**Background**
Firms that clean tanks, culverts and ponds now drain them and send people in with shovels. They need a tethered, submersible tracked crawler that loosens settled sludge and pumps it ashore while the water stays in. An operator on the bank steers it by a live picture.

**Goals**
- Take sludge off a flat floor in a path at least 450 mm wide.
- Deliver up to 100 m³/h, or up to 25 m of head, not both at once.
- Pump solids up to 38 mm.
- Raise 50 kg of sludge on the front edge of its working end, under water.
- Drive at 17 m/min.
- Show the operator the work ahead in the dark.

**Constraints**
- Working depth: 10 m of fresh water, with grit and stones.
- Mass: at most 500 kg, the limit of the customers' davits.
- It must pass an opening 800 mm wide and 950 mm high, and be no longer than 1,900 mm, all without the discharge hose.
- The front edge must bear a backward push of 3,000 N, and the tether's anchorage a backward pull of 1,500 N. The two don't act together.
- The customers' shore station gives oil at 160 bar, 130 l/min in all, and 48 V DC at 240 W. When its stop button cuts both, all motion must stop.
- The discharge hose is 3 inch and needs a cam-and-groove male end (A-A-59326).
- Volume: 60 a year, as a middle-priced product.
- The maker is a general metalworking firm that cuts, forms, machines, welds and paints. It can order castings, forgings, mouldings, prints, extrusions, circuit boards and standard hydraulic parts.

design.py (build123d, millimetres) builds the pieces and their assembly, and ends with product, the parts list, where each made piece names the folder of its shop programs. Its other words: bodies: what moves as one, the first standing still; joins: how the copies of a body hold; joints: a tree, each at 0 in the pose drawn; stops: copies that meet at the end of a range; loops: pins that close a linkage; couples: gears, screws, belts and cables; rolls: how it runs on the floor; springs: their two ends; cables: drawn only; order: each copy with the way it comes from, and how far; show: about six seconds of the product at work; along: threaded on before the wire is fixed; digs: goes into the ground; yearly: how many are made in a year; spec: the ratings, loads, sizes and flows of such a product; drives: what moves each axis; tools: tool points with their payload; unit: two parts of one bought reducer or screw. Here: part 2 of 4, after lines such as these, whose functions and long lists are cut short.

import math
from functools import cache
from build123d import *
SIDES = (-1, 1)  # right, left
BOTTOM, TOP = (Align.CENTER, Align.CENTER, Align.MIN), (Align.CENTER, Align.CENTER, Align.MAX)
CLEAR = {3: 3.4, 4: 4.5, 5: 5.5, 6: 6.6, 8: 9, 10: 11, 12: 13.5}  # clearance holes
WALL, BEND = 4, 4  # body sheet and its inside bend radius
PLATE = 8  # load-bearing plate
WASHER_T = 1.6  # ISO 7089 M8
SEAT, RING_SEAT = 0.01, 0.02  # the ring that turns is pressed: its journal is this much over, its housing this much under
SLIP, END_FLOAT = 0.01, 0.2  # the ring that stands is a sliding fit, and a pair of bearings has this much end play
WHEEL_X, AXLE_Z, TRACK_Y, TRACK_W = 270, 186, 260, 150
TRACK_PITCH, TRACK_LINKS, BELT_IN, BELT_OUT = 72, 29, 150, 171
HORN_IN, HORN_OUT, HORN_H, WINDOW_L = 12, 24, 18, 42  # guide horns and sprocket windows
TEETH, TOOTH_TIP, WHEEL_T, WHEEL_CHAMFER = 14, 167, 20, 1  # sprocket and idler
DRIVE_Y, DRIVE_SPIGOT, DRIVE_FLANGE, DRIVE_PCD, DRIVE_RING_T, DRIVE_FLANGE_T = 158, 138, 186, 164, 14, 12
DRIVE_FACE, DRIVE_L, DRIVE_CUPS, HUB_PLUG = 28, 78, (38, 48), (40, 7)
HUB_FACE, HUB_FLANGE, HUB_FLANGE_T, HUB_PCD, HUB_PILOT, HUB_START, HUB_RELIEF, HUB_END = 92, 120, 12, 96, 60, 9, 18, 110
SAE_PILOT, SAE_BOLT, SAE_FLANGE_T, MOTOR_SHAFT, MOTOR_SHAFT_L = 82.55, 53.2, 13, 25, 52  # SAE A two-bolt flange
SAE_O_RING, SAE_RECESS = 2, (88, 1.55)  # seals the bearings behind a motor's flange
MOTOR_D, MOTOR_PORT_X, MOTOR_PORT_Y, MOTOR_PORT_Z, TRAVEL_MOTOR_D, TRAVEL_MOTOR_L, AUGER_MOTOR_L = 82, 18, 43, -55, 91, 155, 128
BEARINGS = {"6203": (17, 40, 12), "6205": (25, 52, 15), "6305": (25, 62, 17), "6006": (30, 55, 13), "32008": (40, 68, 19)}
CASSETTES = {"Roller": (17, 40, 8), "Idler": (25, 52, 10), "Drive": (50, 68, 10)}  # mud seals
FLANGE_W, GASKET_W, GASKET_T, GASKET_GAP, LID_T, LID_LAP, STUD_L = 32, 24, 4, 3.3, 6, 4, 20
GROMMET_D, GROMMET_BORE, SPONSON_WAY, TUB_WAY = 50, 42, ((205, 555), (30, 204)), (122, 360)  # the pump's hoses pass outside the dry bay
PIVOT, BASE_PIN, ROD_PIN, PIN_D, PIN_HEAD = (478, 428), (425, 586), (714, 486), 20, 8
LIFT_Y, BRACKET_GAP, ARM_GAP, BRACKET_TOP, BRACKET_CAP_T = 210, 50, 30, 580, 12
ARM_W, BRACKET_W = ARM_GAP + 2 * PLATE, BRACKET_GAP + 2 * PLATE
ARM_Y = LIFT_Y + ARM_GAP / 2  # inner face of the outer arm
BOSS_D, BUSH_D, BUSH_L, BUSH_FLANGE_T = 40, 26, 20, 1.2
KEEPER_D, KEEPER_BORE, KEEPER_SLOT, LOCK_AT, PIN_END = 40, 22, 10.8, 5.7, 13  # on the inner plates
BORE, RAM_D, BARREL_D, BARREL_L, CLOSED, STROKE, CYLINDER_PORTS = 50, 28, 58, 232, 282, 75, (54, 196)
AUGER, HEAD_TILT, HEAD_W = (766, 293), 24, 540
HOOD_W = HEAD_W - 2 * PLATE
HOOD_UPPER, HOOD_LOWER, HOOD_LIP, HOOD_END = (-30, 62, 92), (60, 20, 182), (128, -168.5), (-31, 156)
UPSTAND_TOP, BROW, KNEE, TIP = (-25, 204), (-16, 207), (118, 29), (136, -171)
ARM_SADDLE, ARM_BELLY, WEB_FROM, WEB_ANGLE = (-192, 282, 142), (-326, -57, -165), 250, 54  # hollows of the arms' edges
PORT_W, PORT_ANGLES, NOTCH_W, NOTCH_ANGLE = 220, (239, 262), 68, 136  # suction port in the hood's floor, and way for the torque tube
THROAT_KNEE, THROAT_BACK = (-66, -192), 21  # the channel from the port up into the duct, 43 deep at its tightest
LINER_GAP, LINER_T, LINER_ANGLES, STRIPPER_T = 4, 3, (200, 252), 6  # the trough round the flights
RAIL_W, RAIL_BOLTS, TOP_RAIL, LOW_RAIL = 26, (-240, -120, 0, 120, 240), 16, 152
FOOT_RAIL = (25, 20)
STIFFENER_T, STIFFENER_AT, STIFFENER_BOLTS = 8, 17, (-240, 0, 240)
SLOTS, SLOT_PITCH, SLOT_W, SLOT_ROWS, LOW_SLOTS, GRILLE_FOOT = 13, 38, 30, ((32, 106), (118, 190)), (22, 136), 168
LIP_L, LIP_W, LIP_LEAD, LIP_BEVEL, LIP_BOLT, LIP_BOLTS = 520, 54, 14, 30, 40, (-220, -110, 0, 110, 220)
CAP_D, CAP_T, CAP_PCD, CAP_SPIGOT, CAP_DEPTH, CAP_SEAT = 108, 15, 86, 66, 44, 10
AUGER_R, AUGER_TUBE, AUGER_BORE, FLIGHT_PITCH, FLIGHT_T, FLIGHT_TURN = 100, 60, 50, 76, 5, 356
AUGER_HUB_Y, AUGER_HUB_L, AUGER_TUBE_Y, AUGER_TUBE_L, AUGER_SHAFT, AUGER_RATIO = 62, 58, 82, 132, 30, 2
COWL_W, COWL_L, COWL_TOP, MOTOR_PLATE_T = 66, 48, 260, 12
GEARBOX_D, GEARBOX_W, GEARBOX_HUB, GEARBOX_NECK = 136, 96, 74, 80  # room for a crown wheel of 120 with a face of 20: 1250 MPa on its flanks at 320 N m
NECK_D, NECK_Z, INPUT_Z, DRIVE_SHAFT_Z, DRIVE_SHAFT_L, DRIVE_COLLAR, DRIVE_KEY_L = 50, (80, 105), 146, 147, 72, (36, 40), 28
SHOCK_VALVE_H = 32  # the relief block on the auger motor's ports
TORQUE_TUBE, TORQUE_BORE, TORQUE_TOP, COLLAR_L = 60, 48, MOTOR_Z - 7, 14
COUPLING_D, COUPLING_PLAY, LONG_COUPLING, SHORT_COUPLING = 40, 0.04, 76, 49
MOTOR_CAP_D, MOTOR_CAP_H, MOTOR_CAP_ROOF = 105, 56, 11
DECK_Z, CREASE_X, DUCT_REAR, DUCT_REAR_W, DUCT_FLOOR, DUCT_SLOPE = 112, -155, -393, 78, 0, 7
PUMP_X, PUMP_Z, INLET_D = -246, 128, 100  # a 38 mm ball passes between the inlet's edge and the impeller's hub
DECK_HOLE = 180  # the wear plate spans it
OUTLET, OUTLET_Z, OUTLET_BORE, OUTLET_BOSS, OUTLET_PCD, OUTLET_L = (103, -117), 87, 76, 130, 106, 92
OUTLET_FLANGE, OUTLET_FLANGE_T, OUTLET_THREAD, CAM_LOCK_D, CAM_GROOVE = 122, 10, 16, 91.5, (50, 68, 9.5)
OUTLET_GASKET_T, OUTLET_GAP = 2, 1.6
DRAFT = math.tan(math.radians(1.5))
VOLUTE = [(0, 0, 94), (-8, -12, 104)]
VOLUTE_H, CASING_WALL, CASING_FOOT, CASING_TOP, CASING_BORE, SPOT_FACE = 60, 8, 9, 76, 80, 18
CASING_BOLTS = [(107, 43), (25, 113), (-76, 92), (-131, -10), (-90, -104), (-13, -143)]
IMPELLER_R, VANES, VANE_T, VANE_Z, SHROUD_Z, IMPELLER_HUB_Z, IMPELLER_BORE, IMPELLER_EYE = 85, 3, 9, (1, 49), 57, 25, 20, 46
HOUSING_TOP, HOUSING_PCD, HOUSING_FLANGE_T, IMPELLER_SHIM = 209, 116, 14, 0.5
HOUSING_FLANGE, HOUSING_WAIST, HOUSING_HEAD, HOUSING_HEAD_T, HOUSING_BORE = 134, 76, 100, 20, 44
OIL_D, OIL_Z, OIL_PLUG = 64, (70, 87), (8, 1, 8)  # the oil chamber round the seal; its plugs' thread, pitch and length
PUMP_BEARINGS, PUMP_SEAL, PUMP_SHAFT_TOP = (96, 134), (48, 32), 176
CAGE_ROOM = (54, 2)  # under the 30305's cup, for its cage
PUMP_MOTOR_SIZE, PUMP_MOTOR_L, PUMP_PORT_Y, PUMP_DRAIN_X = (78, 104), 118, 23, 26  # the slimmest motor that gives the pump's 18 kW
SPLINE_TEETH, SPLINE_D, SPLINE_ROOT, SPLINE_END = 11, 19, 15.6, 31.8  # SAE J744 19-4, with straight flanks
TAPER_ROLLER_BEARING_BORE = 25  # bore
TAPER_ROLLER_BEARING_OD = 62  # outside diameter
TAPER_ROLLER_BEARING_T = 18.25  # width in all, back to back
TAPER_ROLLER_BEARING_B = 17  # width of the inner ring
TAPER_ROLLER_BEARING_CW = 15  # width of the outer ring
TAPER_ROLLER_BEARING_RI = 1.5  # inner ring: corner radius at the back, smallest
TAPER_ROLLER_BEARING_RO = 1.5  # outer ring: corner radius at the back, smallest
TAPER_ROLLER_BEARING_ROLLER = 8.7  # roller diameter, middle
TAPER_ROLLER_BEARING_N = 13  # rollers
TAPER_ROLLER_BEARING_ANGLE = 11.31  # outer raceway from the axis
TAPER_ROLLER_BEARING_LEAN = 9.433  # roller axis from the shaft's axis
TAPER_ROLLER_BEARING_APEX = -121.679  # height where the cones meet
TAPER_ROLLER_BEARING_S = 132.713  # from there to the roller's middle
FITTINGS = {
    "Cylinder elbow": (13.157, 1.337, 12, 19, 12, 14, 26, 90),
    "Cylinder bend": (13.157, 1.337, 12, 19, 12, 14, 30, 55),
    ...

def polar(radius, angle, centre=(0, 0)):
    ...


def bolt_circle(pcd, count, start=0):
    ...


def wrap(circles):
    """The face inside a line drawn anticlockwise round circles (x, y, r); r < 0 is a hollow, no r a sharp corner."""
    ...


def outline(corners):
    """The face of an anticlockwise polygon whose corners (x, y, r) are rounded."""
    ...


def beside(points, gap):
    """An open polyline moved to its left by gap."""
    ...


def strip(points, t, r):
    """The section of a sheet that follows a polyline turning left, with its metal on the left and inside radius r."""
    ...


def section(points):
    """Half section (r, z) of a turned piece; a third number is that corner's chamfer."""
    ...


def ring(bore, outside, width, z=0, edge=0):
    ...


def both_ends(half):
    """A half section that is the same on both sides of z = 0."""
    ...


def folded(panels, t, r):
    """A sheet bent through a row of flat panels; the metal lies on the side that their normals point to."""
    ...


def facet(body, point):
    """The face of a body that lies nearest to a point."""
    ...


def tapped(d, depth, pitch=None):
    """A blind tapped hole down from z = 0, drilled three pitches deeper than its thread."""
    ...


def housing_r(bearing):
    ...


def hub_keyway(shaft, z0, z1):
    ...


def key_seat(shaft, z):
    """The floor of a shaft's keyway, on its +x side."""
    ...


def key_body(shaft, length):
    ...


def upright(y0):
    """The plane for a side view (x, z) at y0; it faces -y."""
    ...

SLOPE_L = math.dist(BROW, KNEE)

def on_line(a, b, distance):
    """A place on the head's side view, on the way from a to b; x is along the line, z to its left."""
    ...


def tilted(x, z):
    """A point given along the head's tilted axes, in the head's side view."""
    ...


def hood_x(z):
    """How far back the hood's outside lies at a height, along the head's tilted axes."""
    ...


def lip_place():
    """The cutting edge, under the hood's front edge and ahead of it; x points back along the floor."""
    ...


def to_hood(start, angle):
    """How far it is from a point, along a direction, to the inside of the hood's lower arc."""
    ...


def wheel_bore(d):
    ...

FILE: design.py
def make_drive_housing():  # packed with grease; the motor's end is SAE A
    spigot, flange, cup, pilot, back = (DRIVE_SPIGOT - 0.3) / 2, DRIVE_FLANGE / 2, housing_r("32008"), (SAE_PILOT + 0.05) / 2, DRIVE_FACE + DRIVE_FLANGE_T
    recess, floor = SAE_RECESS[0] / 2, SAE_RECESS[1]
    outside = [(pilot, floor, 0.3), (recess, floor), (recess, 0), (spigot, 0, 1), (spigot, DRIVE_FACE), (flange, DRIVE_FACE, 0.5), (flange, back, 1), (44, back), (44, DRIVE_L, 1)]
    inside = [(cup, DRIVE_L, 0.8), (cup, DRIVE_CUPS[1]), (cup - 3, DRIVE_CUPS[1]), (cup - 3, DRIVE_CUPS[0]), (cup, DRIVE_CUPS[0]), (cup, 8, 0.8), (pilot, 8)]
    with BuildPart() as housing:
        revolve(section(outside + inside), Axis.Z)
        with Locations(*bolt_circle(DRIVE_PCD, 6)):
            Hole(CLEAR[10] / 2)
        with Locations(*[Pos(0, way * SAE_BOLT) * Rot(180, 0, 0) for way in SIDES]):
            add(tapped(12, 20), mode=Mode.SUBTRACT)
    return housing.part


def make_sprocket_hub():  # M40 x 1.5 for the bearing nut
    bore, _, wide = BEARINGS["32008"]
    r, relief, shoulder, back = (bore + SEAT) / 2, HUB_RELIEF, DRIVE_CUPS[1] + wide, HUB_FACE - HUB_FLANGE_T
    outside = [(MOTOR_SHAFT / 2, HUB_START, 0.5), (r, HUB_START, 1), (r, relief), (r - 1.2, relief), (r - 1.2, relief + 3), (r, relief + 3), (r, shoulder),
               (25, shoulder, 1), (25, back), (HUB_FLANGE / 2, back, 0.5), (HUB_FLANGE / 2, HUB_FACE, 0.5), (HUB_PILOT / 2 - 0.08, HUB_FACE), (HUB_PILOT / 2 - 0.08, HUB_END, 1)]
    plug, floor = HUB_PLUG[0] / 2, HUB_END - HUB_PLUG[1]
    with BuildPart() as hub:
        revolve(section(outside + [(plug, HUB_END, 0.5), (plug, floor), (17.5, floor), (17.5, shoulder + 3), (MOTOR_SHAFT / 2, shoulder + 3)]), Axis.Z)
        add(hub_keyway(MOTOR_SHAFT, HUB_START, HUB_END), mode=Mode.SUBTRACT)
        with Locations(*bolt_circle(HUB_PCD, 6)):
            Hole(5)
    return hub.part


def make_sprocket():
    tooth = outline([(BELT_IN - 4, -16), (TOOTH_TIP, -7, 4), (TOOTH_TIP, 7, 4), (BELT_IN - 4, 16)])
    with BuildPart() as sprocket:
        with BuildSketch():
            Circle(BELT_IN)
            with PolarLocations(0, TEETH, 90):
                add(tooth)
            with PolarLocations(102, TEETH // 2, 90):
                Circle(32, mode=Mode.SUBTRACT)
        extrude(amount=WHEEL_T)
        revolve(Pos(0, 0, WHEEL_T / 2) * wheel_bore(HUB_PILOT), Axis.Z, mode=Mode.SUBTRACT)
        with Locations(*bolt_circle(HUB_PCD, 6)):
            Hole(CLEAR[10] / 2)
    return sprocket.part


# Head


@cache
def head_side():
    """The head's side view, about the auger's axis."""
    toe = (on_line(KNEE, TIP, math.dist(KNEE, TIP) - 16) * Pos(0, 0, -14)).position
    return wrap([(toe.X, toe.Z, 14), KNEE, BROW, UPSTAND_TOP, (HOOD_END[0] - 12, HOOD_END[1] + 11, -12), HOOD_UPPER, HOOD_LOWER])


def hood_back():
    """All that lies within the hood's and the upstand's outside."""
    return wrap([HOOD_LIP, UPSTAND_TOP, HOOD_END, HOOD_UPPER, HOOD_LOWER])


def make_end_plate():
    with BuildPart() as plate:
        extrude(head_side(), PLATE)
        Hole(CAP_SPIGOT / 2)
        with Locations(*bolt_circle(CAP_PCD, 4, 45)):
            Hole(4)
    return plate.part


def make_hood():
    (ux, uz, ur), (lx, lz, lr) = HOOD_UPPER, HOOD_LOWER
    lip = (lip_place() * Pos(LIP_LEAD, 0, PLATE + WALL)).position
    rise = math.atan2(HOOD_END[1] - uz, HOOD_END[0] - ux) + math.acos(ur / math.dist(HOOD_END, (ux, uz)))
    inside = [(lip.X, lip.Z), polar(-WALL, math.degrees(rise), HOOD_END), (ux, uz, ur - WALL), (lx, lz, lr - WALL)]
    with BuildPart() as hood:
        extrude(upright(0) * wrap([HOOD_END, HOOD_UPPER, HOOD_LOWER, HOOD_LIP, inside[0], *[(x, z, -r) for x, z, r in inside[:1:-1]], inside[1]]), HOOD_W / 2, both=True)
        port = [(lx, lz), *[polar(2 * lr, angle, HOOD_LOWER) for angle in PORT_ANGLES]]
        extrude(upright(0) * outline(port), PORT_W / 2, both=True, mode=Mode.SUBTRACT)
        notch = [(ux, uz), polar(2 * ur, 80, HOOD_UPPER), polar(2 * ur, NOTCH_ANGLE, HOOD_UPPER)]
        extrude(upright(0) * outline(notch), NOTCH_W / 2, both=True, mode=Mode.SUBTRACT)
        with Locations(*lip_bolts()):
            Hole(CLEAR[8] / 2, WALL + 1)
    return hood.part


def make_trough_liner():  # concentric with the flights, so that no gap closes on a stone
    r, (top, foot) = AUGER_R + LINER_GAP, LINER_ANGLES
    tail = to_hood(polar(r + LINER_T, top), top - 90)
    with BuildPart() as liner:
        with BuildSketch(upright(0)):
            with BuildLine():
                arcs = [CenterArc((0, 0), radius, top, foot - top) for radius in (r, r + LINER_T)]
                Polyline(arcs[0] @ 0, *[polar(tail, top - 90, tuple(arc @ 0)) for arc in arcs], arcs[1] @ 0)
                Line(arcs[0] @ 1, arcs[1] @ 1)
            make_face()
        extrude(amount=HOOD_W / 2, both=True)
    return liner.part


def make_stripper_bar():  # the trough's square front edge: stones stop at it, under the flights, and are washed along it to the port
    with BuildPart() as bar:
        Box(to_hood((0, 0), LINER_ANGLES[1]) - AUGER_R - LINER_GAP, HOOD_W, STRIPPER_T, align=(Align.MIN, Align.CENTER, Align.MIN))
    return bar.part


def under_duct(x):
    """A point of the duct floor's underside, in the head's side view."""
    point = (floor_place() * Pos(x, 0, -WALL)).position
    return tilted(point.X, point.Z)


def throat_line():
    """The inside of the throat's floor, from the duct to the port's lower edge."""
    return [under_duct(-THROAT_BACK), THROAT_KNEE, polar(HOOD_LOWER[2], PORT_ANGLES[1], HOOD_LOWER)]


def make_throat_floor():
    with BuildPart() as floor:
        extrude(upright(0) * strip(beside(throat_line(), -WALL), WALL, BEND), PORT_W / 2 + WALL, both=True)
    return floor.part


def make_throat_cheek():
    back, knee, edge = throat_line()
    with BuildPart() as cheek:
        extrude(outline([back, (*knee, BEND), edge, under_duct(60)]), WALL)
        extrude(hood_back(), WALL, mode=Mode.SUBTRACT)
    return cheek.part


def make_hood_upstand():
    with BuildPart() as upstand:
        Box(math.dist(UPSTAND_TOP, HOOD_END), HOOD_W, WALL, align=(Align.MIN, Align.CENTER, Align.MIN))
    return upstand.part


def tapped_bar(width, t, bolts):
    """A flat bar across the head, under z = 0, tapped M8."""
    with BuildPart() as bar:
        Box(width, HOOD_W, t, align=TOP)
        with Locations(*[(0, y) for y in bolts]):
            Hole(4)
    return bar.part


def make_grille_rail():
    return tapped_bar(RAIL_W, PLATE, RAIL_BOLTS)


def make_foot_rail():
    return tapped_bar(*FOOT_RAIL, RAIL_BOLTS)


def make_grille_stiffener():
    with BuildPart() as bar:
        Box(RAIL_W - 4, HOOD_W - 10, STIFFENER_T, align=TOP)
        with Locations(*[(0, y) for y in STIFFENER_BOLTS]):
            Hole(4)
    return bar.part


def rail_places():
    return [on_line(BROW, KNEE, TOP_RAIL), on_line(KNEE, TIP, LOW_RAIL)]


def stiffener_place():
    return on_line(BROW, KNEE, SLOPE_L - STIFFENER_AT)


def grille_bolts():
    return [rail * Pos(0, y, WALL) for rail in rail_places() for y in RAIL_BOLTS] + [stiffener_place() * Pos(0, y, WALL) for y in STIFFENER_BOLTS]


def make_grille():
    foot = on_line(KNEE, TIP, GRILLE_FOOT).position
    line = beside([BROW, KNEE, (foot.X, foot.Z)], WALL)[::-1]
    rows = [(BROW, KNEE, *row) for row in SLOT_ROWS] + [(KNEE, TIP, *LOW_SLOTS)]
    with BuildPart() as grille:
        extrude(upright(0) * strip(line, WALL, BEND), HEAD_W / 2, both=True)
        for a, b, start, end in rows:
            with BuildSketch(Plane(on_line(a, b, (start + end) / 2))):
                with GridLocations(0, SLOT_PITCH, 1, SLOTS):
                    Rectangle(end - start, SLOT_W)
            extrude(amount=WALL, mode=Mode.SUBTRACT)
        with Locations(*grille_bolts()):
            Hole(CLEAR[8] / 2, WALL + 1)
    return grille.part


def lip_section():
    return [(0, 0), (LIP_W, 0), (LIP_W, PLATE), ((PLATE - 1) / math.tan(math.radians(LIP_BEVEL)), PLATE), (0, 1)]


def lip_bolts():
    return [lip_place() * Pos(LIP_BOLT, y, PLATE + WALL) for y in LIP_BOLTS]


def make_scraper_lip():  # it meets the floor first, and is changed before the hood wears
    with BuildPart() as lip:
        extrude(upright(0) * outline(lip_section()), LIP_L / 2, both=True)
        with Locations(*[(LIP_BOLT, y) for y in LIP_BOLTS]):
            Hole(4)
    return lip.part


def from_auger(point):
    return point[0] - AUGER[0], point[1] - AUGER[1]


def arm(underside):
    pivot, pin = from_auger(PIVOT), from_auger(ROD_PIN)
    with BuildPart() as plate:
        extrude(wrap([(*pivot, 28), *underside, (-40, 150), (*pin, 22), (*ARM_SADDLE[:2], -ARM_SADDLE[2])]), PLATE)
        extrude(hood_back(), PLATE, mode=Mode.SUBTRACT)
        with Locations(pivot):
            Hole(BOSS_D / 2 + 0.2)
        with Locations(pin):
            Hole(PIN_D / 2)
    return plate.part


def make_outer_arm():
    crease = [tilted(CREASE_X, DECK_Z + 6), tilted(CREASE_X, DUCT_FLOOR - 8), tilted(-90, DUCT_FLOOR - 14)]
    return arm([ARM_BELLY, *crease])


def make_inner_arm():
    return arm([ARM_BELLY, tilted(CREASE_X + 8, DECK_Z + PLATE), tilted(-50, DECK_Z + PLATE)])


def make_arm_web():
    with BuildPart() as web:
        with BuildSketch(Plane.XZ):
            with Locations((ARM_SADDLE[2] + 1, 0)):
                Rectangle(WALL, ARM_GAP, align=(Align.MIN, Align.CENTER))
        revolve(axis=Axis.Z, revolution_arc=WEB_ANGLE)
    return web.part


def pivot_boss(stock):
    with BuildPart() as boss:
        revolve(both_ends([(BOSS_D / 2, ARM_W / 2, 0.5), (BUSH_D / 2 - stock, ARM_W / 2, 0.5 + stock)]), Axis.Z)
    return boss.part


def make_pivot_boss():  # both are bored in line on the welded head
    return pivot_boss(0)


def make_pivot_bush():
    bore, seat = (PIN_D + 0.1) / 2, (BUSH_D + 0.07) / 2  # pressing it in closes the bore by 0.06
    with BuildPart() as bush:
        revolve(section([(bore, -BUSH_L, 0.4), (seat, -BUSH_L, 0.6), (seat, 0), (18, 0), (18, BUSH_FLANGE_T), (bore, BUSH_FLANGE_T, 0.4)]), Axis.Z)
    return bush.part


def lock_place(grip):
    """The seat of the screw that keeps a pin in."""
    return Pos(0, PIN_D / 2, -grip - LOCK_AT) * Rot(-90, 0, 0)


def pin(grip):
    """It slides in by hand until its head bears on z = 0."""
    r, end = (PIN_D - 0.06) / 2, -grip - PIN_END
    with BuildPart() as part:
        revolve(section([(0, end), (r, end, 1), (r, 0), (16, 0), (16, 3, 0.5), (13, 3), (13, PIN_HEAD, 1), (0, PIN_HEAD)]), Axis.Z)
        with Locations(lock_place(grip)):
            Hole(3)
    return part.part


def make_pin_keeper():  # the lock screw's head lies in its slot, so that the bush turns on the pin, not the pin in the plates
    with BuildPart() as keeper:
        with BuildSketch():
            Circle(KEEPER_D / 2)
            Circle(KEEPER_BORE / 2, mode=Mode.SUBTRACT)
            Rectangle(KEEPER_SLOT, KEEPER_D, align=(Align.CENTER, Align.MIN), mode=Mode.SUBTRACT)
        extrude(amount=-PLATE)
    return keeper.part


def make_bracket_pin():
    return pin(BRACKET_W)


def make_rod_pin():
    return pin(ARM_W)


def duct_plan(front, grow=0):
    """The duct from above, from its rear wall to a front edge."""
    half = [(DUCT_REAR - grow, DUCT_REAR_W + grow / 2), (CREASE_X - 1.6 * grow, ARM_Y), (front, ARM_Y)]
    return outline([(x, -y) for x, y in half] + half[::-1])


def floor_place():
    """The duct's floor rises toward the rear."""
    return Pos(CREASE_X, 0, DUCT_FLOOR) * Rot(0, DUCT_SLOPE, 0)


def make_duct_wall():
    with BuildPart(mode=Mode.PRIVATE) as room:
        extrude(Pos(0, 0, DUCT_FLOOR - 20) * duct_plan(CREASE_X + 20), DECK_Z - DUCT_FLOOR + 20)
        split(bisect_by=Plane(floor_place() * Pos(0, 0, 0.5)), keep=Keep.TOP)
        split(bisect_by=Plane.YZ.offset(CREASE_X - 0.1), keep=Keep.BOTTOM)
    x, y = (DUCT_REAR + CREASE_X) / 2, (DUCT_REAR_W + ARM_Y) / 2
    with BuildPart() as wall:
        add(folded([facet(room.part, p) for p in ((x, -y, DECK_Z / 2), (DUCT_REAR, 0, DECK_Z / 2), (x, y, DECK_Z / 2))], WALL, BEND))
    return wall.part


def make_duct_floor():
    with BuildPart() as floor:
        extrude(Pos(-CREASE_X, 0) * duct_plan(hood_x(DUCT_FLOOR - 4) + 0.2, 5), -WALL)
        with Locations((-THROAT_BACK, 0)):
            Box(PORT_W, PORT_W, WALL, align=(Align.MIN, Align.CENTER, Align.MAX), mode=Mode.SUBTRACT)
    return floor.part


def make_pump_deck():
    with BuildPart() as deck:
        extrude(duct_plan(hood_x(DECK_Z), 5), PLATE)
        with Locations((PUMP_X, 0)):
            Hole(DECK_HOLE / 2)
            with Locations(*CASING_BOLTS):
                Hole(4)
    return deck.part


def make_drive_cowl():
    side = [tilted(-COWL_L, DECK_Z), tilted(20, DECK_Z), UPSTAND_TOP, tilted(COWL_L, COWL_TOP), tilted(-COWL_L, COWL_TOP)]
    with BuildPart(mode=Mode.PRIVATE) as room:
        extrude(upright(0) * outline(side), COWL_W, both=True)
        extrude(upright(0) * hood_back(), HOOD_W, both=True, mode=Mode.SUBTRACT)
    (mx, mz), (rx, rz) = tilted(0, COWL_TOP - 40), tilted(-COWL_L, COWL_TOP - 40)
    with BuildPart() as cowl:
        add(folded([facet(room.part, p) for p in ((mx, -COWL_W, mz), (rx, 0, rz), (mx, COWL_W, mz))], WALL, BEND))
    return cowl.part


def make_cowl_front():
    with BuildPart() as front:
        Box(math.dist(tilted(COWL_L, COWL_TOP), UPSTAND_TOP) - 3, 2 * COWL_W, WALL, align=(Align.MIN, Align.CENTER, Align.MIN))
    return front.part


def make_motor_plate():  # SAE A
    with BuildPart() as plate:
        with BuildSketch():
            RectangleRounded(2 * (COWL_L + WALL), 2 * (COWL_W + WALL), 2 * WALL)
        extrude(amount=MOTOR_PLATE_T)
        Hole((SAE_PILOT + 0.05) / 2)
        with Locations((0, -SAE_BOLT), (0, SAE_BOLT)):
            Hole(6)
    return plate.part


def make_bearing_cap():
    seat, spigot = housing_r("6006"), (CAP_SPIGOT - 0.06) / 2
    with BuildPart() as cap:
        revolve(section([(0, 4 - CAP_SEAT), (seat - 4, 4 - CAP_SEAT), (seat - 4, -CAP_SEAT), (seat, -CAP_SEAT), (seat, -CAP_DEPTH, 0.8), (spigot, -CAP_DEPTH, 1),
                         (spigot, 0), (CAP_D / 2, 0, 0.5), (CAP_D / 2, CAP_T, 1), (0, CAP_T)]), Axis.Z)
        with Locations(*bolt_circle(CAP_PCD, 4, 45)):
            Hole(CLEAR[8] / 2)
    return cap.part


# Auger and its drive


def make_auger_tube():
    with BuildPart() as tube:
        with BuildSketch():
            Circle(AUGER_TUBE / 2)
            Circle(AUGER_BORE / 2, mode=Mode.SUBTRACT)
        extrude(amount=AUGER_TUBE_L)
    return tube.part


def set_screw_place():
    """On the auger hub's collar, opposite the key."""
    return Pos(-AUGER_TUBE / 2, 0, 9) * Rot(0, -90, 0)


def make_auger_hub():  # it slides on the gearbox's shaft to suit the welded head's width, and its set screw holds it there
    plug, collar, long = AUGER_BORE / 2 - 0.2, AUGER_TUBE_Y - AUGER_HUB_Y, AUGER_HUB_L
    with BuildPart() as hub:
        revolve(section([(AUGER_SHAFT / 2, 0, 0.8), (AUGER_TUBE / 2, 0, 0.5), (AUGER_TUBE / 2, collar, 1.5), (plug, collar), (plug, long, 1), (AUGER_SHAFT / 2, long, 0.5)]), Axis.Z)
        add(hub_keyway(AUGER_SHAFT, 0, long), mode=Mode.SUBTRACT)
        with Locations(set_screw_place()):
            Hole(4, AUGER_TUBE / 2 - 2)
    return hub.part


def make_auger_stub():  # the cap slides on and off by hand with its bearing; the cone opens the seals' lips
    bore, _, wide = BEARINGS["6006"]
    plug, end = AUGER_BORE / 2 - 0.2, HEAD_W / 2 - CAP_SEAT - AUGER_TUBE_Y - AUGER_TUBE_L
    with BuildPart() as stub:
        revolve(section([(0, -20), (plug, -20, 1), (plug, 0), (AUGER_TUBE / 2, 0, 1.5), (AUGER_TUBE / 2, 8, 0.5), (18, 8), (18, end - wide - 4),
                         (16.4, end - wide), ((bore - SLIP) / 2, end - wide), ((bore - SLIP) / 2, end, 1), (0, end)]), Axis.Z)
    return stub.part


def flight_sweep(hand, r0, r1, low, high, turn=FLIGHT_TURN):
    """A helical band from r0 to r1, between two heights over the flight's start."""
    path = Edge.make_helix(FLIGHT_PITCH, FLIGHT_PITCH * turn / 360, AUGER_TUBE / 2, lefthand=hand < 0)
    return Solid.sweep(section([(r0, low), (r1, low), (r1, high), (r0, high)]), Wire([path]), is_frenet=True)


def flight(hand):
    with BuildPart() as part:
        add(flight_sweep(hand, AUGER_TUBE / 2 + 0.15, AUGER_R, 0, FLIGHT_T + 0.15))
    return part.part


def make_right_flight():  # a left-hand helix: with the auger's underside running back into the hood, it carries sludge to the middle
    return flight(-1)


def make_left_flight():  # a right-hand helix
    return flight(1)


def neck_screw_place():
    """Its tip bears on the front of the gearbox's neck."""
    return Pos(NECK_D / 2 + 8, 0, sum(NECK_Z) / 2) * Rot(0, 90, 0)


def make_torque_tube():  # keeps the gearbox from turning; it is packed with grease round the shaft and couplings
    (low, neck), seat, bore, r = NECK_Z, (NECK_D + 0.06) / 2, TORQUE_BORE / 2, TORQUE_TUBE / 2
    with BuildPart() as tube:
        revolve(section([(seat, low, 1), (r, low, 0.5), (r, TORQUE_TOP, 0.5), (bore, TORQUE_TOP), (bore, neck + 1), (seat, neck + 1)]), Axis.Z)
        with Locations(neck_screw_place()):
            Hole(2.5, NECK_D / 2)
    return tube.part


def make_tube_collar():  # it centres in the motor plate's SAE A bore
    with BuildPart() as collar:
        revolve(ring(TORQUE_TUBE + 0.2, SAE_PILOT - 0.1, COLLAR_L, edge=0.8), Axis.Z)
    return collar.part


def drive_keys():
    """The middles of the drive shaft's keys."""
    return DRIVE_COLLAR[0] / 2, (DRIVE_COLLAR[1] + DRIVE_SHAFT_L) / 2


def make_drive_shaft():
    r, (low, high) = (MOTOR_SHAFT - 0.02) / 2, DRIVE_COLLAR
    with BuildPart() as shaft:
        revolve(section([(0, 0), (r, 0, 1), (r, low), (15, low), (15, high), (r, high), (r, DRIVE_SHAFT_L, 1), (0, DRIVE_SHAFT_L)]), Axis.Z)
        with Locations(*[key_seat(MOTOR_SHAFT, z) for z in drive_keys()]):
            add(key_body(MOTOR_SHAFT, DRIVE_KEY_L), mode=Mode.SUBTRACT)
    return shaft.part


def make_auger_coupling():
    end = LONG_COUPLING / 2
    with BuildPart() as sleeve:
        revolve(both_ends([(COUPLING_D / 2, end, 2.5), ((MOTOR_SHAFT + COUPLING_PLAY) / 2, end, 0.6)]), Axis.Z)
        add(hub_keyway(MOTOR_SHAFT, -end, end), mode=Mode.SUBTRACT)
    return sleeve.part

def make_motor_cap():
    """It sits on the motor's end at z = 0."""
    r, low, bore = MOTOR_CAP_D / 2, MOTOR_CAP_ROOF - MOTOR_CAP_H, MOTOR_D / 2 + 0.4
    with BuildPart() as cap:
        revolve(section([(0, 0), (bore, 0), (bore, low), (r - 2, low, 2), (r - 2, low + 26), (r, low + 28), (r - 1, -4), (r - 9, MOTOR_CAP_ROOF), (0, MOTOR_CAP_ROOF)]), Axis.Z)
        with BuildSketch(Plane.XY.offset(low + 4)):
            with PolarLocations(r - 1.5, 48):
                Rectangle(3, 3.6)
        extrude(amount=24)
        with BuildSketch(Plane.XY.offset(3)):
            Circle(8.6)
            with PolarLocations(0, 8):
                add(wrap([(17, 0, 3), (31, 0, 8)]))
        extrude(amount=MOTOR_CAP_ROOF, mode=Mode.SUBTRACT)
        Hole(CLEAR[8] / 2)
    return cap.part


# Pump, from the casing's underside


def outlet_place():
    """The outlet's flange, which lies level when the head is raised."""
    return Pos(*OUTLET, OUTLET_Z) * Rot(0, HEAD_TILT, 0)


def volute(grow):
    """The wet room's plan, from the cutwater round to the outlet."""
    return wrap([(x, y, r + grow) for x, y, r in (*VOLUTE, (*OUTLET, OUTLET_BORE / 2), (92, -50, -8))])


def casing_plan(grow, boss=0):
    return wrap([*[(x, y, r + CASING_WALL + grow) for x, y, r in VOLUTE], (*OUTLET, OUTLET_BOSS / 2 + boss)])


def hollow_edges(body, z):
    """The level edges at a height where a wall rises from a floor, or hangs from a roof."""
    def hollow(edge):
        aside = (edge % 0.5).cross(Vector(0, 0, 0.5))
        return sum(body.is_inside(edge @ 0.5 + aside * way + Vector(0, 0, up / 2)) for way in SIDES for up in SIDES) == 3
    return [edge for edge in body.edges() if all(abs((edge @ t).Z - z) < 1e-3 for t in (0, 0.5, 1)) and hollow(edge)]


def casing_outside(stock):
    """The casting without its core, with stock on the faces that are machined."""
    roof, foot = VOLUTE_H + CASING_WALL, CASING_FOOT + 2
    with BuildPart() as blank:
        with Locations((*OUTLET, -stock)):
            Cone(OUTLET_BOSS / 2 + stock * DRAFT, OUTLET_BOSS / 2 - 120 * DRAFT, 120 + stock, align=BOTTOM)
        for grow, top in ((0, roof), (25, foot)):
            loft([Pos(0, 0, z) * casing_plan(grow - z * DRAFT, -6 - z * DRAFT) for z in (-stock, top)], ruled=True)
        split(bisect_by=Plane(outlet_place()).offset(stock), keep=Keep.BOTTOM)
        fillet(hollow_edges(blank.part, foot), 3)
        boss = outline([(0, roof - 1), (76, roof - 1), (76, roof), (70, roof, 3), (69.6, CASING_TOP + stock), (0, CASING_TOP + stock)])
        revolve(boss.rotate(Axis.X, 90), Axis.Z)
    return blank.part


def casing_core(stock):
    """The wet room, with a print under it and at each of its two mouths."""
    with BuildPart() as core:
        loft([Pos(0, 0, z) * volute(grow) for z, grow in ((-stock - 25, -2), (-stock, stock * DRAFT), (VOLUTE_H, -VOLUTE_H * DRAFT))], ruled=True)
        fillet(core.edges().group_by(Axis.Z)[-1], 4)
        for centre, r, high in ((OUTLET, OUTLET_BORE / 2 - 2, 85), ((0, 0), CASING_BORE / 2 - stock - 0.5, 45)):
            with Locations((*centre, VOLUTE_H - 6)):
                Cone(r, r - high * DRAFT, high, align=BOTTOM)
    return core.part


def make_pump_casing():  # its foot, the bearing housing's flange and their screws are set with flange sealant
    with BuildPart() as casing:
        add(casing_outside(0))
        add(casing_core(0), mode=Mode.SUBTRACT)
        Hole(CASING_BORE / 2)
        with Locations(*CASING_BOLTS):
            Hole(CLEAR[8] / 2)
            with Locations((0, 0, CASING_FOOT)):
                Cylinder(SPOT_FACE / 2, OUTLET_Z, align=BOTTOM, mode=Mode.SUBTRACT)
        with Locations(*bolt_circle(HOUSING_PCD, 4, 45)):
            Hole(4)
        with Locations(*[outlet_place() * Pos(*spot) for spot in bolt_circle(OUTLET_PCD, 4, 45)]):
            add(tapped(8, OUTLET_THREAD), mode=Mode.SUBTRACT)
    return casing.part


def make_wear_plate():
    with BuildPart() as plate:
        extrude(casing_plan(28, -7), PLATE)
        Hole(INLET_D / 2)
        with Locations(*CASING_BOLTS):
            Hole(CLEAR[8] / 2)
    return plate.part


def vane(thick):
    """A vane's plan, swept back against the anticlockwise turn."""
    root, tip = Vector(polar(15, 24)), Vector(polar(IMPELLER_R - VANE_T / 2 - 2, -50))
    spine = Edge.make_three_point_arc(root, polar(50, 5), tip)
    with BuildSketch() as plan:
        SlotArc(spine, thick)
    return plan.sketch.face()


def impeller_blank(stock):
    low, high = VANE_Z
    with BuildPart() as blank:
        revolve(section([(0, IMPELLER_HUB_Z - stock), (21, IMPELLER_HUB_Z - stock), (23, high), (IMPELLER_R + stock - 0.3 * bool(stock), high),
                         (IMPELLER_R + stock, SHROUD_Z + stock), (0, SHROUD_Z + stock)]), Axis.Z)
        for k in range(VANES):
            loft([Rot(0, 0, 360 * k / VANES) * Pos(0, 0, z) * vane(VANE_T - (high - z) / 16) for z in (low - stock, high)], ruled=True)
        roots = blank.edges().filter_by_position(Axis.Z, IMPELLER_HUB_Z + 1, high - 1).filter_by(lambda edge: abs(edge.center().Y) > 1)
        fillet(roots + hollow_edges(blank.part, high), 2)
    return blank.part


def make_impeller():
    with BuildPart() as impeller:
        add(impeller_blank(0))
        Cylinder(IMPELLER_EYE / 2, IMPELLER_HUB_Z, align=BOTTOM, mode=Mode.SUBTRACT)
        Hole(IMPELLER_BORE / 2)
        add(hub_keyway(IMPELLER_BORE, IMPELLER_HUB_Z, SHROUD_Z), mode=Mode.SUBTRACT)
    return impeller.part


def make_impeller_washer():
    with BuildPart() as washer:
        revolve(ring(CLEAR[8], 32, WALL), Axis.Z)
    return washer.part


def pump_keys():
    """Shaft size, middle and length of the pump shaft's keys."""
    return (IMPELLER_BORE, (IMPELLER_HUB_Z + SHROUD_Z + 1) / 2, 28), (MOTOR_SHAFT, PUMP_SHAFT_TOP - 12, 20)


def make_pump_shaft():
    bore, _, wide = BEARINGS["6305"]
    collar = PUMP_BEARINGS[0] + TAPER_ROLLER_BEARING_T
    shoulder, top = SHROUD_Z + IMPELLER_SHIM, (MOTOR_SHAFT - COUPLING_PLAY) / 2
    r, nose, low, upper = (bore + SEAT) / 2, (IMPELLER_BORE - 0.02) / 2, IMPELLER_HUB_Z + 1, PUMP_BEARINGS[1]
    with BuildPart() as shaft:
        revolve(section([(0, low), (nose, low, 1), (nose, shoulder), (r, shoulder, 0.5), (r, collar), (16, collar), (16, upper), (r, upper),
                         (r, upper + wide), (top, upper + wide + 1), (top, PUMP_SHAFT_TOP, 1), (0, PUMP_SHAFT_TOP)]), Axis.Z)
        with Locations(Pos(0, 0, low) * Rot(180, 0, 0)):
            add(tapped(8, 18), mode=Mode.SUBTRACT)
        for size, z, length in pump_keys():
            with Locations(key_seat(size, z)):
                add(key_body(size, length), mode=Mode.SUBTRACT)
    return shaft.part


def oil_plugs():
    """Fill and drain of the seal's oil chamber, in the flange's rim; then the plug that greases the bearings and shows whether they are dry."""
    flange, bearings = CASING_TOP + HOUSING_FLANGE_T / 2, (sum(PUMP_BEARINGS) + BEARINGS["6305"][2]) / 2
    return [Rot(0, 0, turn) * Pos(d / 2, 0, z) * Rot(0, 90, 0) for turn, d, z in ((0, HOUSING_FLANGE, flange), (180, HOUSING_FLANGE, flange), (-90, HOUSING_WAIST, bearings))]


def sae_flange(r):
    """The outline of a two-bolt flange whose bolts lie along x."""
    return wrap([(-SAE_BOLT, 0, 12), (0, 0, r), (SAE_BOLT, 0, 12), (0, 0, r)])


def turned_pump_housing():
    seat, spigot, pilot, flange = (BEARINGS["6305"][1] + SLIP) / 2, (CASING_BORE - 0.06) / 2, (SAE_PILOT + 0.05) / 2, CASING_TOP + HOUSING_FLANGE_T
    seal, seal_top, head, bore, rim = (PUMP_SEAL[0] - RING_SEAT) / 2, VOLUTE_H + PUMP_SEAL[1], HOUSING_TOP - HOUSING_HEAD_T, HOUSING_BORE / 2, HOUSING_FLANGE / 2
    outside = [(seal, VOLUTE_H, 0.8), (spigot, VOLUTE_H, 1), (spigot, CASING_TOP), (rim, CASING_TOP, 0.5), (rim, flange),
               (HOUSING_WAIST / 2, flange), (HOUSING_WAIST / 2, head), (rim, head), (rim, HOUSING_TOP, 0.5)]
    recess, floor, cage, under = SAE_RECESS[0] / 2, HOUSING_TOP - SAE_RECESS[1], CAGE_ROOM[0] / 2, PUMP_BEARINGS[0] - CAGE_ROOM[1]
    inside = [(recess, HOUSING_TOP), (recess, floor), (pilot, floor, 0.3), (pilot, HOUSING_TOP - 7), (seat, HOUSING_TOP - 7, 0.8),
              (seat, PUMP_BEARINGS[0]), (cage, PUMP_BEARINGS[0]), (cage, under), (bore, under), (bore, seal_top), (seal, seal_top)]
    with BuildPart() as housing:
        revolve(section(outside + inside), Axis.Z)
        revolve(ring(HOUSING_BORE, OIL_D, OIL_Z[1] - OIL_Z[0], OIL_Z[0]), Axis.Z, mode=Mode.SUBTRACT)
    return housing.part


def make_pump_housing():  # the motor's end is SAE A
    size, pitch, long = OIL_PLUG
    with BuildPart() as housing:
        add(turned_pump_housing())
        with BuildSketch(Plane.XY.offset(HOUSING_TOP)):
            Circle(HOUSING_FLANGE)
            add(sae_flange(HOUSING_HEAD / 2), mode=Mode.SUBTRACT)
        extrude(amount=-HOUSING_HEAD_T, mode=Mode.SUBTRACT)
        with Locations(*bolt_circle(HOUSING_PCD, 4, 45)):
            Hole(CLEAR[8] / 2)
        with Locations(*[(way * SAE_BOLT, 0, HOUSING_TOP) for way in SIDES]):
            Hole(5, HOUSING_HEAD_T)
        with Locations(*oil_plugs()):
            Hole((size - pitch) / 2, HOUSING_WAIST / 2)
            Hole(size / 2, long + 2 * pitch)
    return housing.part


def make_bearing_sleeve():  # with the motor's pilot it stops the shaft from rising
    _, seat, wide = BEARINGS["6305"]
    low, high = PUMP_BEARINGS[1] + wide, HOUSING_TOP - 6 - END_FLOAT
    with BuildPart() as sleeve:
        revolve(section([(27.5, low), (seat / 2 - 0.05, low, 0.5), (seat / 2 - 0.05, high, 0.5), (27.5, high)]), Axis.Z)
    return sleeve.part


def make_outlet_gasket():
    with BuildPart() as gasket:
        revolve(ring(OUTLET_BORE, OUTLET_FLANGE, OUTLET_GASKET_T), Axis.Z)
        with Locations(*bolt_circle(OUTLET_PCD, 4, 45)):
            Hole(CLEAR[8] / 2)
    return gasket.part


def make_outlet_coupling():  # 3 inch cam-and-groove male, A-A-59326
    r, bore, (cam_r, cam_z, cam_size) = CAM_LOCK_D / 2, OUTLET_BORE / 2 - 2, CAM_GROOVE
    with BuildPart() as outlet:
        revolve(section([(bore, 0), (OUTLET_FLANGE / 2, 0, 0.5), (OUTLET_FLANGE / 2, OUTLET_FLANGE_T, 1), (r, OUTLET_FLANGE_T), (r, OUTLET_L, 2), (bore, OUTLET_L, 1.5)]), Axis.Z)
        with Locations((0, 0, cam_z)):
            Torus(cam_r, cam_size, mode=Mode.SUBTRACT)
        with Locations(*bolt_circle(OUTLET_PCD, 4, 45)):
            Hole(CLEAR[8] / 2)
    return outlet.part


# Bought parts

HEADS = {"ISO4762": {3: (5.5, 3, 2.5), 4: (7, 4, 3), 5: (8.5, 5, 4), 6: (10, 6, 5), 8: (13, 8, 6), 10: (16, 10, 8), 12: (18, 12, 10)},
         "ISO7380": {6: (10.5, 3.3, 4), 8: (14, 4.4, 5), 10: (17.5, 5.5, 6)}}  # head diameter, height, key


def hexagon(flats, z=0):
    return Pos(0, 0, z) * outline([polar(flats / math.sqrt(3), 60 * k) for k in range(6)])


@cache
def make_screw(name):
    standard, size = name.split(" M")
    d, length = map(int, size.split("x"))
    head, high, key = HEADS[standard][d]
    crown = [(head / 2, high, d / 10)] if standard == "ISO4762" else [(head / 2, 0.2 * high), (0.43 * head, 0.58 * high), (0.33 * head, 0.85 * high), (0.23 * head, high)]
    with BuildPart() as screw:
        revolve(section([(0, -length), (d / 2, -length, 0.5), (d / 2, 0), (head / 2, 0), *crown, (0, high)]), Axis.Z)
        extrude(hexagon(key, high), -0.55 * high, mode=Mode.SUBTRACT)
    return screw.part


def make_nut(d, flats, high):
    with BuildPart() as nut:
        extrude(hexagon(flats), high)
        Hole(d / 2)
    return nut.part


def make_set_screw():
    with BuildPart() as screw:
        revolve(section([(0, -12), (4, -12, 0.6), (4, 0), (0, 0)]), Axis.Z)
        extrude(hexagon(4), -4.7, mode=Mode.SUBTRACT)
    return screw.part


def make_lock_nut(d, flats, high, overall):
    with BuildPart() as nut:
        extrude(hexagon(flats), high)
        revolve(section([(0, high), (0.47 * flats, high), (0.47 * flats, overall, d / 10), (0, overall)]), Axis.Z)
        Hole(d / 2)
    return nut.part


def make_dome_nut():
    with BuildPart() as nut:
        extrude(hexagon(13), 6.4)
        with Locations((0, 0, 9.7)):
            Cylinder(6.15, 6.6 / 2, align=TOP)
            Sphere(6.15, arc_size1=0, align=BOTTOM)
        Cylinder(4, 9.6, align=BOTTOM, mode=Mode.SUBTRACT)
    return nut.part


def make_weld_stud():
    with BuildPart() as stud:
        revolve(section([(0, 0), (4.5, 0), (4.5, 1), (4, 1), (4, STUD_L, 0.5), (0, STUD_L)]), Axis.Z)
    return stud.part


def make_ring(bore, outside, width):
    with BuildPart() as part:
        revolve(ring(bore, outside, width), Axis.Z)
    return part.part


def make_washer():
    return make_ring(8.4, 16, WASHER_T)


def raceway(size, play=0):
    """The inner ring's outside, with the groove in which the balls run."""
    bore, outside, wide = BEARINGS[size]
    r = (bore + 0.32 * (outside - bore)) / 2 + play
    return [(r, 0.6), (r, 0.25 * wide), (r - 1.5, 0.4 * wide), (r - 1.5, 0.6 * wide), (r, 0.75 * wide), (r, wide - 0.6)]


def make_inner_ring(size):
    bore, _, wide = BEARINGS[size]
    edge = raceway(size)[0][0] - 0.6
    with BuildPart() as part:
        revolve(section([(bore / 2, 0, 0.6), (edge, 0), *raceway(size), (edge, wide), (bore / 2, wide, 0.6)]), Axis.Z)
    return part.part


def make_outer_ring(size):
    """With its balls and seals."""
    bore, outside, wide = BEARINGS[size]
    land = (bore + 0.72 * (outside - bore)) / 2
    with BuildPart() as part:
        revolve(section([(land, 0.6), (land, 0), (outside / 2, 0, 0.6), (outside / 2, wide, 0.6), (land, wide), (land, wide - 0.6), *raceway(size, 0.04)[::-1]]), Axis.Z)
    return part.part


def make_taper_cup():
    _, outside, _ = BEARINGS["32008"]
    with BuildPart() as cup:
        revolve(section([(28, 0), (outside / 2, 0, 1), (outside / 2, 14.5), (31.6, 14.5)]), Axis.Z)
    return cup.part


def make_taper_cone():
    bore, _, wide = BEARINGS["32008"]
    with BuildPart() as cone:
        revolve(section([(bore / 2, 0, 0.5), (23, 0), (23, 2), (28.45, 2), (31.8, 15.5), (27, 16.5), (27, wide), (bore / 2, wide, 1)]), Axis.Z)
    return cone.part


def make_taper_roller_bearing_outer_ring():
    slope = math.tan(math.radians(TAPER_ROLLER_BEARING_ANGLE))
    with BuildPart() as ring:
        Cylinder(TAPER_ROLLER_BEARING_OD / 2, TAPER_ROLLER_BEARING_CW, align=(Align.CENTER, Align.CENTER, Align.MIN))
        fillet(ring.edges().filter_by(GeomType.CIRCLE).sort_by(Axis.Z)[0], TAPER_ROLLER_BEARING_RO)
        Cone(0.04 - TAPER_ROLLER_BEARING_APEX * slope, 0.04 + (TAPER_ROLLER_BEARING_CW - TAPER_ROLLER_BEARING_APEX) * slope, TAPER_ROLLER_BEARING_CW, align=(Align.CENTER, Align.CENTER, Align.MIN), mode=Mode.SUBTRACT)
    return ring.part


def make_taper_roller_bearing_inner_ring():
    half = math.radians(TAPER_ROLLER_BEARING_ANGLE - TAPER_ROLLER_BEARING_LEAN)  # the roller's own taper
    slope = math.tan(math.radians(TAPER_ROLLER_BEARING_LEAN) - half)
    long = 0.68 * TAPER_ROLLER_BEARING_B
    low, high = TAPER_ROLLER_BEARING_T - 0.87 * TAPER_ROLLER_BEARING_B, TAPER_ROLLER_BEARING_T - 0.19 * TAPER_ROLLER_BEARING_B  # the raceway lies between two ribs
    r_low, r_high = (low - TAPER_ROLLER_BEARING_APEX) * slope + 0.05, (high - TAPER_ROLLER_BEARING_APEX) * slope + 0.05
    cage = (TAPER_ROLLER_BEARING_BORE + TAPER_ROLLER_BEARING_OD) / 4 + 0.2 * TAPER_ROLLER_BEARING_ROLLER
    flare = 0.41 * TAPER_ROLLER_BEARING_B * math.tan(math.radians(TAPER_ROLLER_BEARING_LEAN))
    with BuildPart() as ring:
        with Locations((0, 0, (low + high) / 2)):
            Cone(cage - flare, cage + flare, 0.82 * TAPER_ROLLER_BEARING_B)
            Cone(cage - flare - 0.12 * TAPER_ROLLER_BEARING_ROLLER, cage + flare - 0.12 * TAPER_ROLLER_BEARING_ROLLER, 0.82 * TAPER_ROLLER_BEARING_B, mode=Mode.SUBTRACT)
        with Locations(*[Rot(0, 0, 360 * k / TAPER_ROLLER_BEARING_N) * Pos(0, 0, TAPER_ROLLER_BEARING_APEX) * Rot(0, TAPER_ROLLER_BEARING_LEAN, 0) * Pos(0, 0, TAPER_ROLLER_BEARING_S) for k in range(TAPER_ROLLER_BEARING_N)]):
            Cone((TAPER_ROLLER_BEARING_S - long / 2) * math.tan(half), (TAPER_ROLLER_BEARING_S + long / 2) * math.tan(half), long)
        with BuildSketch(Plane.XZ):
            Polygon((TAPER_ROLLER_BEARING_BORE / 2, TAPER_ROLLER_BEARING_T - TAPER_ROLLER_BEARING_B), (r_low + 0.12 * TAPER_ROLLER_BEARING_ROLLER, TAPER_ROLLER_BEARING_T - TAPER_ROLLER_BEARING_B), (r_low + 0.12 * TAPER_ROLLER_BEARING_ROLLER, low), (r_low, low), (r_high, high),
                    (r_high + 0.35 * TAPER_ROLLER_BEARING_ROLLER, high), (r_high + 0.35 * TAPER_ROLLER_BEARING_ROLLER, TAPER_ROLLER_BEARING_T), (TAPER_ROLLER_BEARING_BORE / 2, TAPER_ROLLER_BEARING_T), align=None)
        revolve(axis=Axis.Z)
        fillet(ring.edges().filter_by(GeomType.CIRCLE).group_by(Axis.Z)[-1].sort_by(SortBy.RADIUS)[0], TAPER_ROLLER_BEARING_RI)
    return ring.part


def make_bearing_nut():
    with BuildPart() as nut:
        revolve(section([(20, 0), (29, 0), (29, 9, 4), (20, 9)]), Axis.Z)
        with PolarLocations(29, 4):
            Box(5, 6, 20, mode=Mode.SUBTRACT)
    return nut.part


def make_lip_seal(shaft, outside, wide=7):
    """Its back is z = 0; the open side faces the water, whose pressure closes the lip."""
    r, rim = shaft / 2, outside / 2
    with BuildPart() as seal:
        revolve(section([(r, 0.3), (r + 1.5, 0), (rim, 0, 0.6), (rim, wide, 0.6), (rim - 2, wide), (rim - 2, 2), (r + 2.5, 2), (r + 2.5, wide - 0.5),
                         (r + 1.5, wide - 0.5), (r, wide - 2), (r + 1.3, 2), (r, 0.9)]), Axis.Z)
    return seal.part


def make_cassette_case(use):
    """The outer part of a cassette seal, with its lips and their grease; z = 0 faces the water."""
    shaft, outside, wide = CASSETTES[use]
    r, rim = shaft / 2 + 1, outside / 2
    lips = [(r + x, z - k * wide / 5) for k in range(3) for x, z in ((3, -2.8), (0, -1.8), (0, -2.2), (3, -3.7))]
    with BuildPart() as case:
        revolve(section([(r + 3, 0.5 - wide), (rim - 4, 0.5 - wide), (rim - 4, -wide), (rim, -wide, 0.6), (rim, 0), (rim - 1.5, 0), (rim - 1.5, -1.5), (r + 3, -1.5), *lips]), Axis.Z)
    return case.part


def make_cassette_sleeve(use):
    """The hardened sleeve on which the lips run; its flange covers them, and leaves a labyrinth at its rim."""
    shaft, outside, wide = CASSETTES[use]
    r, rim = shaft / 2, outside / 2 - 1.8
    with BuildPart() as sleeve:
        revolve(section([(r - 0.04, 0.3 - wide), (r + 1, 0.3 - wide), (r + 1, -1.2), (rim, -1.2), (rim, -0.2), (r - 0.04, -0.2)]), Axis.Z)
    return sleeve.part


def make_grommet():
    bore, seat, rim = GROMMET_BORE / 2, GROMMET_D / 2, GROMMET_D / 2 + 4
    with BuildPart() as grommet:
        revolve(section([(bore, -WALL - 3, 1), (rim, -WALL - 3, 1), (rim, -WALL), (seat, -WALL), (seat, 0), (rim, 0), (rim, 3, 1), (bore, 3, 1)]), Axis.Z)
    return grommet.part


def make_o_ring(bore, cord):
    with BuildPart() as part:
        Torus((bore + cord) / 2, cord / 2)
    return part.part


def make_hub_plug():
    r, wide = HUB_PLUG[0] / 2, HUB_PLUG[1]
    with BuildPart() as plug:
        revolve(section([(0, wide - 2), (r - 2, wide - 2), (r - 2, 0), (r, 0, 0.5), (r, wide), (0, wide)]), Axis.Z)
    return plug.part


def make_key(shaft, length):
    with BuildPart() as key:
        add(key_body(shaft, length))
    return key.part


def link_place(links):
    """A place on the track, so many links on from the top of the sprocket; z is outward from the wheels' centre line."""
    run, arc = 2 * WHEEL_X, TEETH * TRACK_PITCH / 2
    turn, s = divmod(links * TRACK_PITCH, run + arc)
    return Rot(0, 180 * turn, 0) * Pos(min(s, run) - WHEEL_X, 0, 0) * Rot(0, 180 * max(s - run, 0) / arc, 0)


def make_track():
    def block(low, high, z0, z1):
        return Solid.make_loft([Wire.make_polygon([(x, y, z) for x, y in plan]) for plan, z in ((low, z0), (high, z1))], ruled=True)

    edge = TRACK_W / 2
    lug = block([(-21, edge - 1), (-25, 40), (-9, 4), (25, 4), (17, 40), (21, edge - 1)],
                [(-10, edge - 13), (-14, 40), (-2, 11), (15, 11), (8, 40), (10, edge - 13)], BELT_OUT - 3, AXLE_Z)
    horn = block([(-14, HORN_IN), (14, HORN_IN), (14, HORN_OUT), (-14, HORN_OUT)],
                 [(-6, HORN_IN + 2), (6, HORN_IN + 2), (6, HORN_OUT - 2), (-6, HORN_OUT - 2)], BELT_IN + 2, BELT_IN - HORN_H)
    links = range(TRACK_LINKS)
    with BuildPart() as track:
        with BuildSketch(upright(0)):
            SlotCenterToCenter(2 * WHEEL_X, 2 * BELT_OUT)
            SlotCenterToCenter(2 * WHEEL_X, 2 * BELT_IN, mode=Mode.SUBTRACT)
        extrude(amount=edge, both=True)
        lugs = [link_place(k + phase) * Rot(0, 0, turn) for k in links for phase, turn in ((0.25, 0), (0.75, 180))]
        with Locations(*[place if abs(place.position.X) < WHEEL_X - 0.1 else place * Pos(0, 0, -0.7) for place in lugs]):
            add(lug)
        with Locations(*[link_place(k + 0.5) * Rot(0, 0, turn) for k in links for turn in (0, 180)]):
            add(horn)
        with Locations(*[link_place(k) * Pos(0, 0, BELT_IN - 3) for k in links]):
            Box(WINDOW_L, 2 * HORN_IN - 1, BELT_OUT - BELT_IN + 1, align=BOTTOM, mode=Mode.SUBTRACT)
    return track.part


def motor_ports():
    return [Pos(way * MOTOR_PORT_X, MOTOR_PORT_Y, MOTOR_PORT_Z) * Rot(-90, 0, 0) for way in SIDES]


def shaft_room():
    """A motor's bearings hold its shaft both ways."""
    return Solid.revolve(section([(0, -30), (18.05, -30), (18.05, -19.95), (15.05, -19.95), (15.05, 8), (0, 8)]), 360, Axis.Z)


def shaft_journal():
    return [(0, -29.95), (18, -29.95), (18, -20), (15, -20), (15, 8)]


def make_orbital_motor(length, gear_set=MOTOR_D):
    """Its flange bears on z = 0 and its shaft points up."""
    r = MOTOR_D / 2
    with BuildPart() as motor:
        extrude(sae_flange(48).rotate(Axis.Z, 90), -SAE_FLANGE_T)
        revolve(section([(0, -length), (gear_set / 2, -length, 2), (gear_set / 2, -76), (r - 2, -76), (r - 2, -73), (r, -73), (r, -38), (r - 1, -37), (r, -36), (r, -22), (r + 2, -20),
                         (r + 2, 0), (SAE_PILOT / 2, 0), (SAE_PILOT / 2, 6, 0.5), (0, 6)]), Axis.Z)
        with Locations((0, MOTOR_PORT_Y, MOTOR_PORT_Z)):
            Box(68, 26, 34, align=(Align.CENTER, Align.MAX, Align.CENTER))
        with Locations((0, -SAE_BOLT), (0, SAE_BOLT)):
            Hole(CLEAR[12] / 2, SAE_FLANGE_T)
        with Locations(*motor_ports()):
            Hole(FITTINGS["Motor elbow"][0] / 2, 16)
        with Locations((0, 0, -length)):
            Hole(4, 16)
        add(shaft_room(), mode=Mode.SUBTRACT)
    return motor.part


def make_orbital_shaft():
    with BuildPart() as shaft:
        revolve(section([*shaft_journal(), (MOTOR_SHAFT / 2, 8), (MOTOR_SHAFT / 2, MOTOR_SHAFT_L, 1), (0, MOTOR_SHAFT_L)]), Axis.Z)
        with Locations(key_seat(MOTOR_SHAFT, (8 + MOTOR_SHAFT_L) / 2)):
            add(key_body(MOTOR_SHAFT, 36))
    return shaft.part


def shock_valve_ports():
    return [port * Pos(0, 0, SHOCK_VALVE_H) for port in motor_ports()]


def make_shock_valve():
    """Two hollow screws hold it on the motor's ports."""
    thread, _, long, *_ = FITTINGS["Motor elbow"]
    with BuildPart() as valve:
        with Locations((0, MOTOR_PORT_Y + SHOCK_VALVE_H / 2, MOTOR_PORT_Z)):
            Box(68, SHOCK_VALVE_H, 44)
            Cylinder(10, 96, rotation=(0, 90, 0))
        with Locations(*motor_ports()):
            Cylinder(thread / 2, long, align=TOP)
        with Locations(*shock_valve_ports()):
            Hole(thread / 2, 16)
            Hole(5.5)
    return valve.part


def pump_ports():
    """Pressure, return and case drain, each with its fitting."""
    spots = [("Pump elbow", 0, way * PUMP_PORT_Y) for way in (1, -1)] + [("Drain elbow", PUMP_DRAIN_X, 0)]
    return [(kind, Pos(x, y, -PUMP_MOTOR_L) * Rot(180, 0, 0)) for kind, x, y in spots]


def make_pump_motor():
    with BuildPart() as motor:
        extrude(sae_flange(48), -SAE_FLANGE_T)
        for shrink, start, end in ((0, 0, 36), (3, 36, PUMP_MOTOR_L - 22), (0, PUMP_MOTOR_L - 22, PUMP_MOTOR_L)):  # front cover, gear case, port cover
            with BuildSketch(Plane.XY.offset(-start)):
                SlotOverall(PUMP_MOTOR_SIZE[1] - shrink, PUMP_MOTOR_SIZE[0] - shrink, rotation=90)
            extrude(amount=start - end)
        revolve(section([(0, 0), (SAE_PILOT / 2, 0), (SAE_PILOT / 2, 6, 0.5), (0, 6)]), Axis.Z)
        with Locations((-SAE_BOLT, 0), (SAE_BOLT, 0)):
            Hole(CLEAR[10] / 2, SAE_FLANGE_T)
        for kind, port in pump_ports():
            with Locations(port):
                Hole(FITTINGS[kind][0] / 2, 18)
        add(shaft_room(), mode=Mode.SUBTRACT)
    return motor.part


def spline(play=0):
    tooth = ((SPLINE_ROOT, -11), (SPLINE_D, -5), (SPLINE_D, 5), (SPLINE_ROOT, 11))
    return outline([polar(d / 2 + play, 360 * k / SPLINE_TEETH + angle) for k in range(SPLINE_TEETH) for d, angle in tooth])


def make_pump_motor_shaft():
    with BuildPart() as shaft:
        revolve(section([*shaft_journal(), (0, 8)]), Axis.Z)
        extrude(spline(), SPLINE_END)
    return shaft.part


def make_pump_coupling():
    """It rests on the pump shaft's end, z = 0; the play of its splines takes up the motor's offset."""
    end = SHORT_COUPLING / 2
    with BuildPart() as sleeve:
        revolve(section([(0, 0), (MOTOR_SHAFT / 2, 0), (MOTOR_SHAFT / 2, -end, 0.6), (COUPLING_D / 2, -end, 2.5), (COUPLING_D / 2, end, 2.5), (11, end), (0, end - 11)]), Axis.Z)
        add(hub_keyway(MOTOR_SHAFT, -end, 0), mode=Mode.SUBTRACT)
        extrude(spline(0.2), end, mode=Mode.SUBTRACT)
    return sleeve.part


def make_gearbox_case():
    with BuildPart() as case:
        drum = [(GEARBOX_D / 2, GEARBOX_W / 2, 6), (GEARBOX_HUB / 2, GEARBOX_W / 2), (GEARBOX_HUB / 2, AUGER_HUB_Y - 3, 2), (0, AUGER_HUB_Y - 3)]
        revolve(both_ends(drum).rotate(Axis.X, 90), Axis.Y)
        revolve(section([(0, 0), (GEARBOX_NECK / 2, 0), (GEARBOX_NECK / 2, NECK_Z[0], 1), (NECK_D / 2, NECK_Z[0]), (NECK_D / 2, NECK_Z[1], 1), (0, NECK_Z[1])]), Axis.Z)
        with Locations(upright(0)):
            Hole(18.05)
        Cylinder(15.05, NECK_Z[1], align=BOTTOM, mode=Mode.SUBTRACT)
    return case.part


def make_gearbox_input():
    with BuildPart() as shaft:
        revolve(section([(0, 19), (15, 19), (15, NECK_Z[1] + 1), (MOTOR_SHAFT / 2, NECK_Z[1] + 1), (MOTOR_SHAFT / 2, INPUT_Z, 1), (0, INPUT_Z)]), Axis.Z)
        with Locations(key_seat(MOTOR_SHAFT, (NECK_Z[1] + INPUT_Z) / 2)):
            add(key_body(MOTOR_SHAFT, 28))
    return shaft.part


def make_gearbox_output():
    with BuildPart() as shaft:
        end = AUGER_HUB_Y + AUGER_HUB_L - 2
        revolve(both_ends([(18, AUGER_HUB_Y - 1), (AUGER_SHAFT / 2, AUGER_HUB_Y - 1), (AUGER_SHAFT / 2, end, 1), (0, end)]), Axis.Z)
        with Locations(*[key_seat(AUGER_SHAFT, way * (AUGER_HUB_Y + AUGER_HUB_L / 2)) for way in SIDES]):
            add(key_body(AUGER_SHAFT, 45))
    return shaft.part


def cylinder_ports():
    return [Pos(x, 0, BARREL_D / 2 + 14) for x in CYLINDER_PORTS]
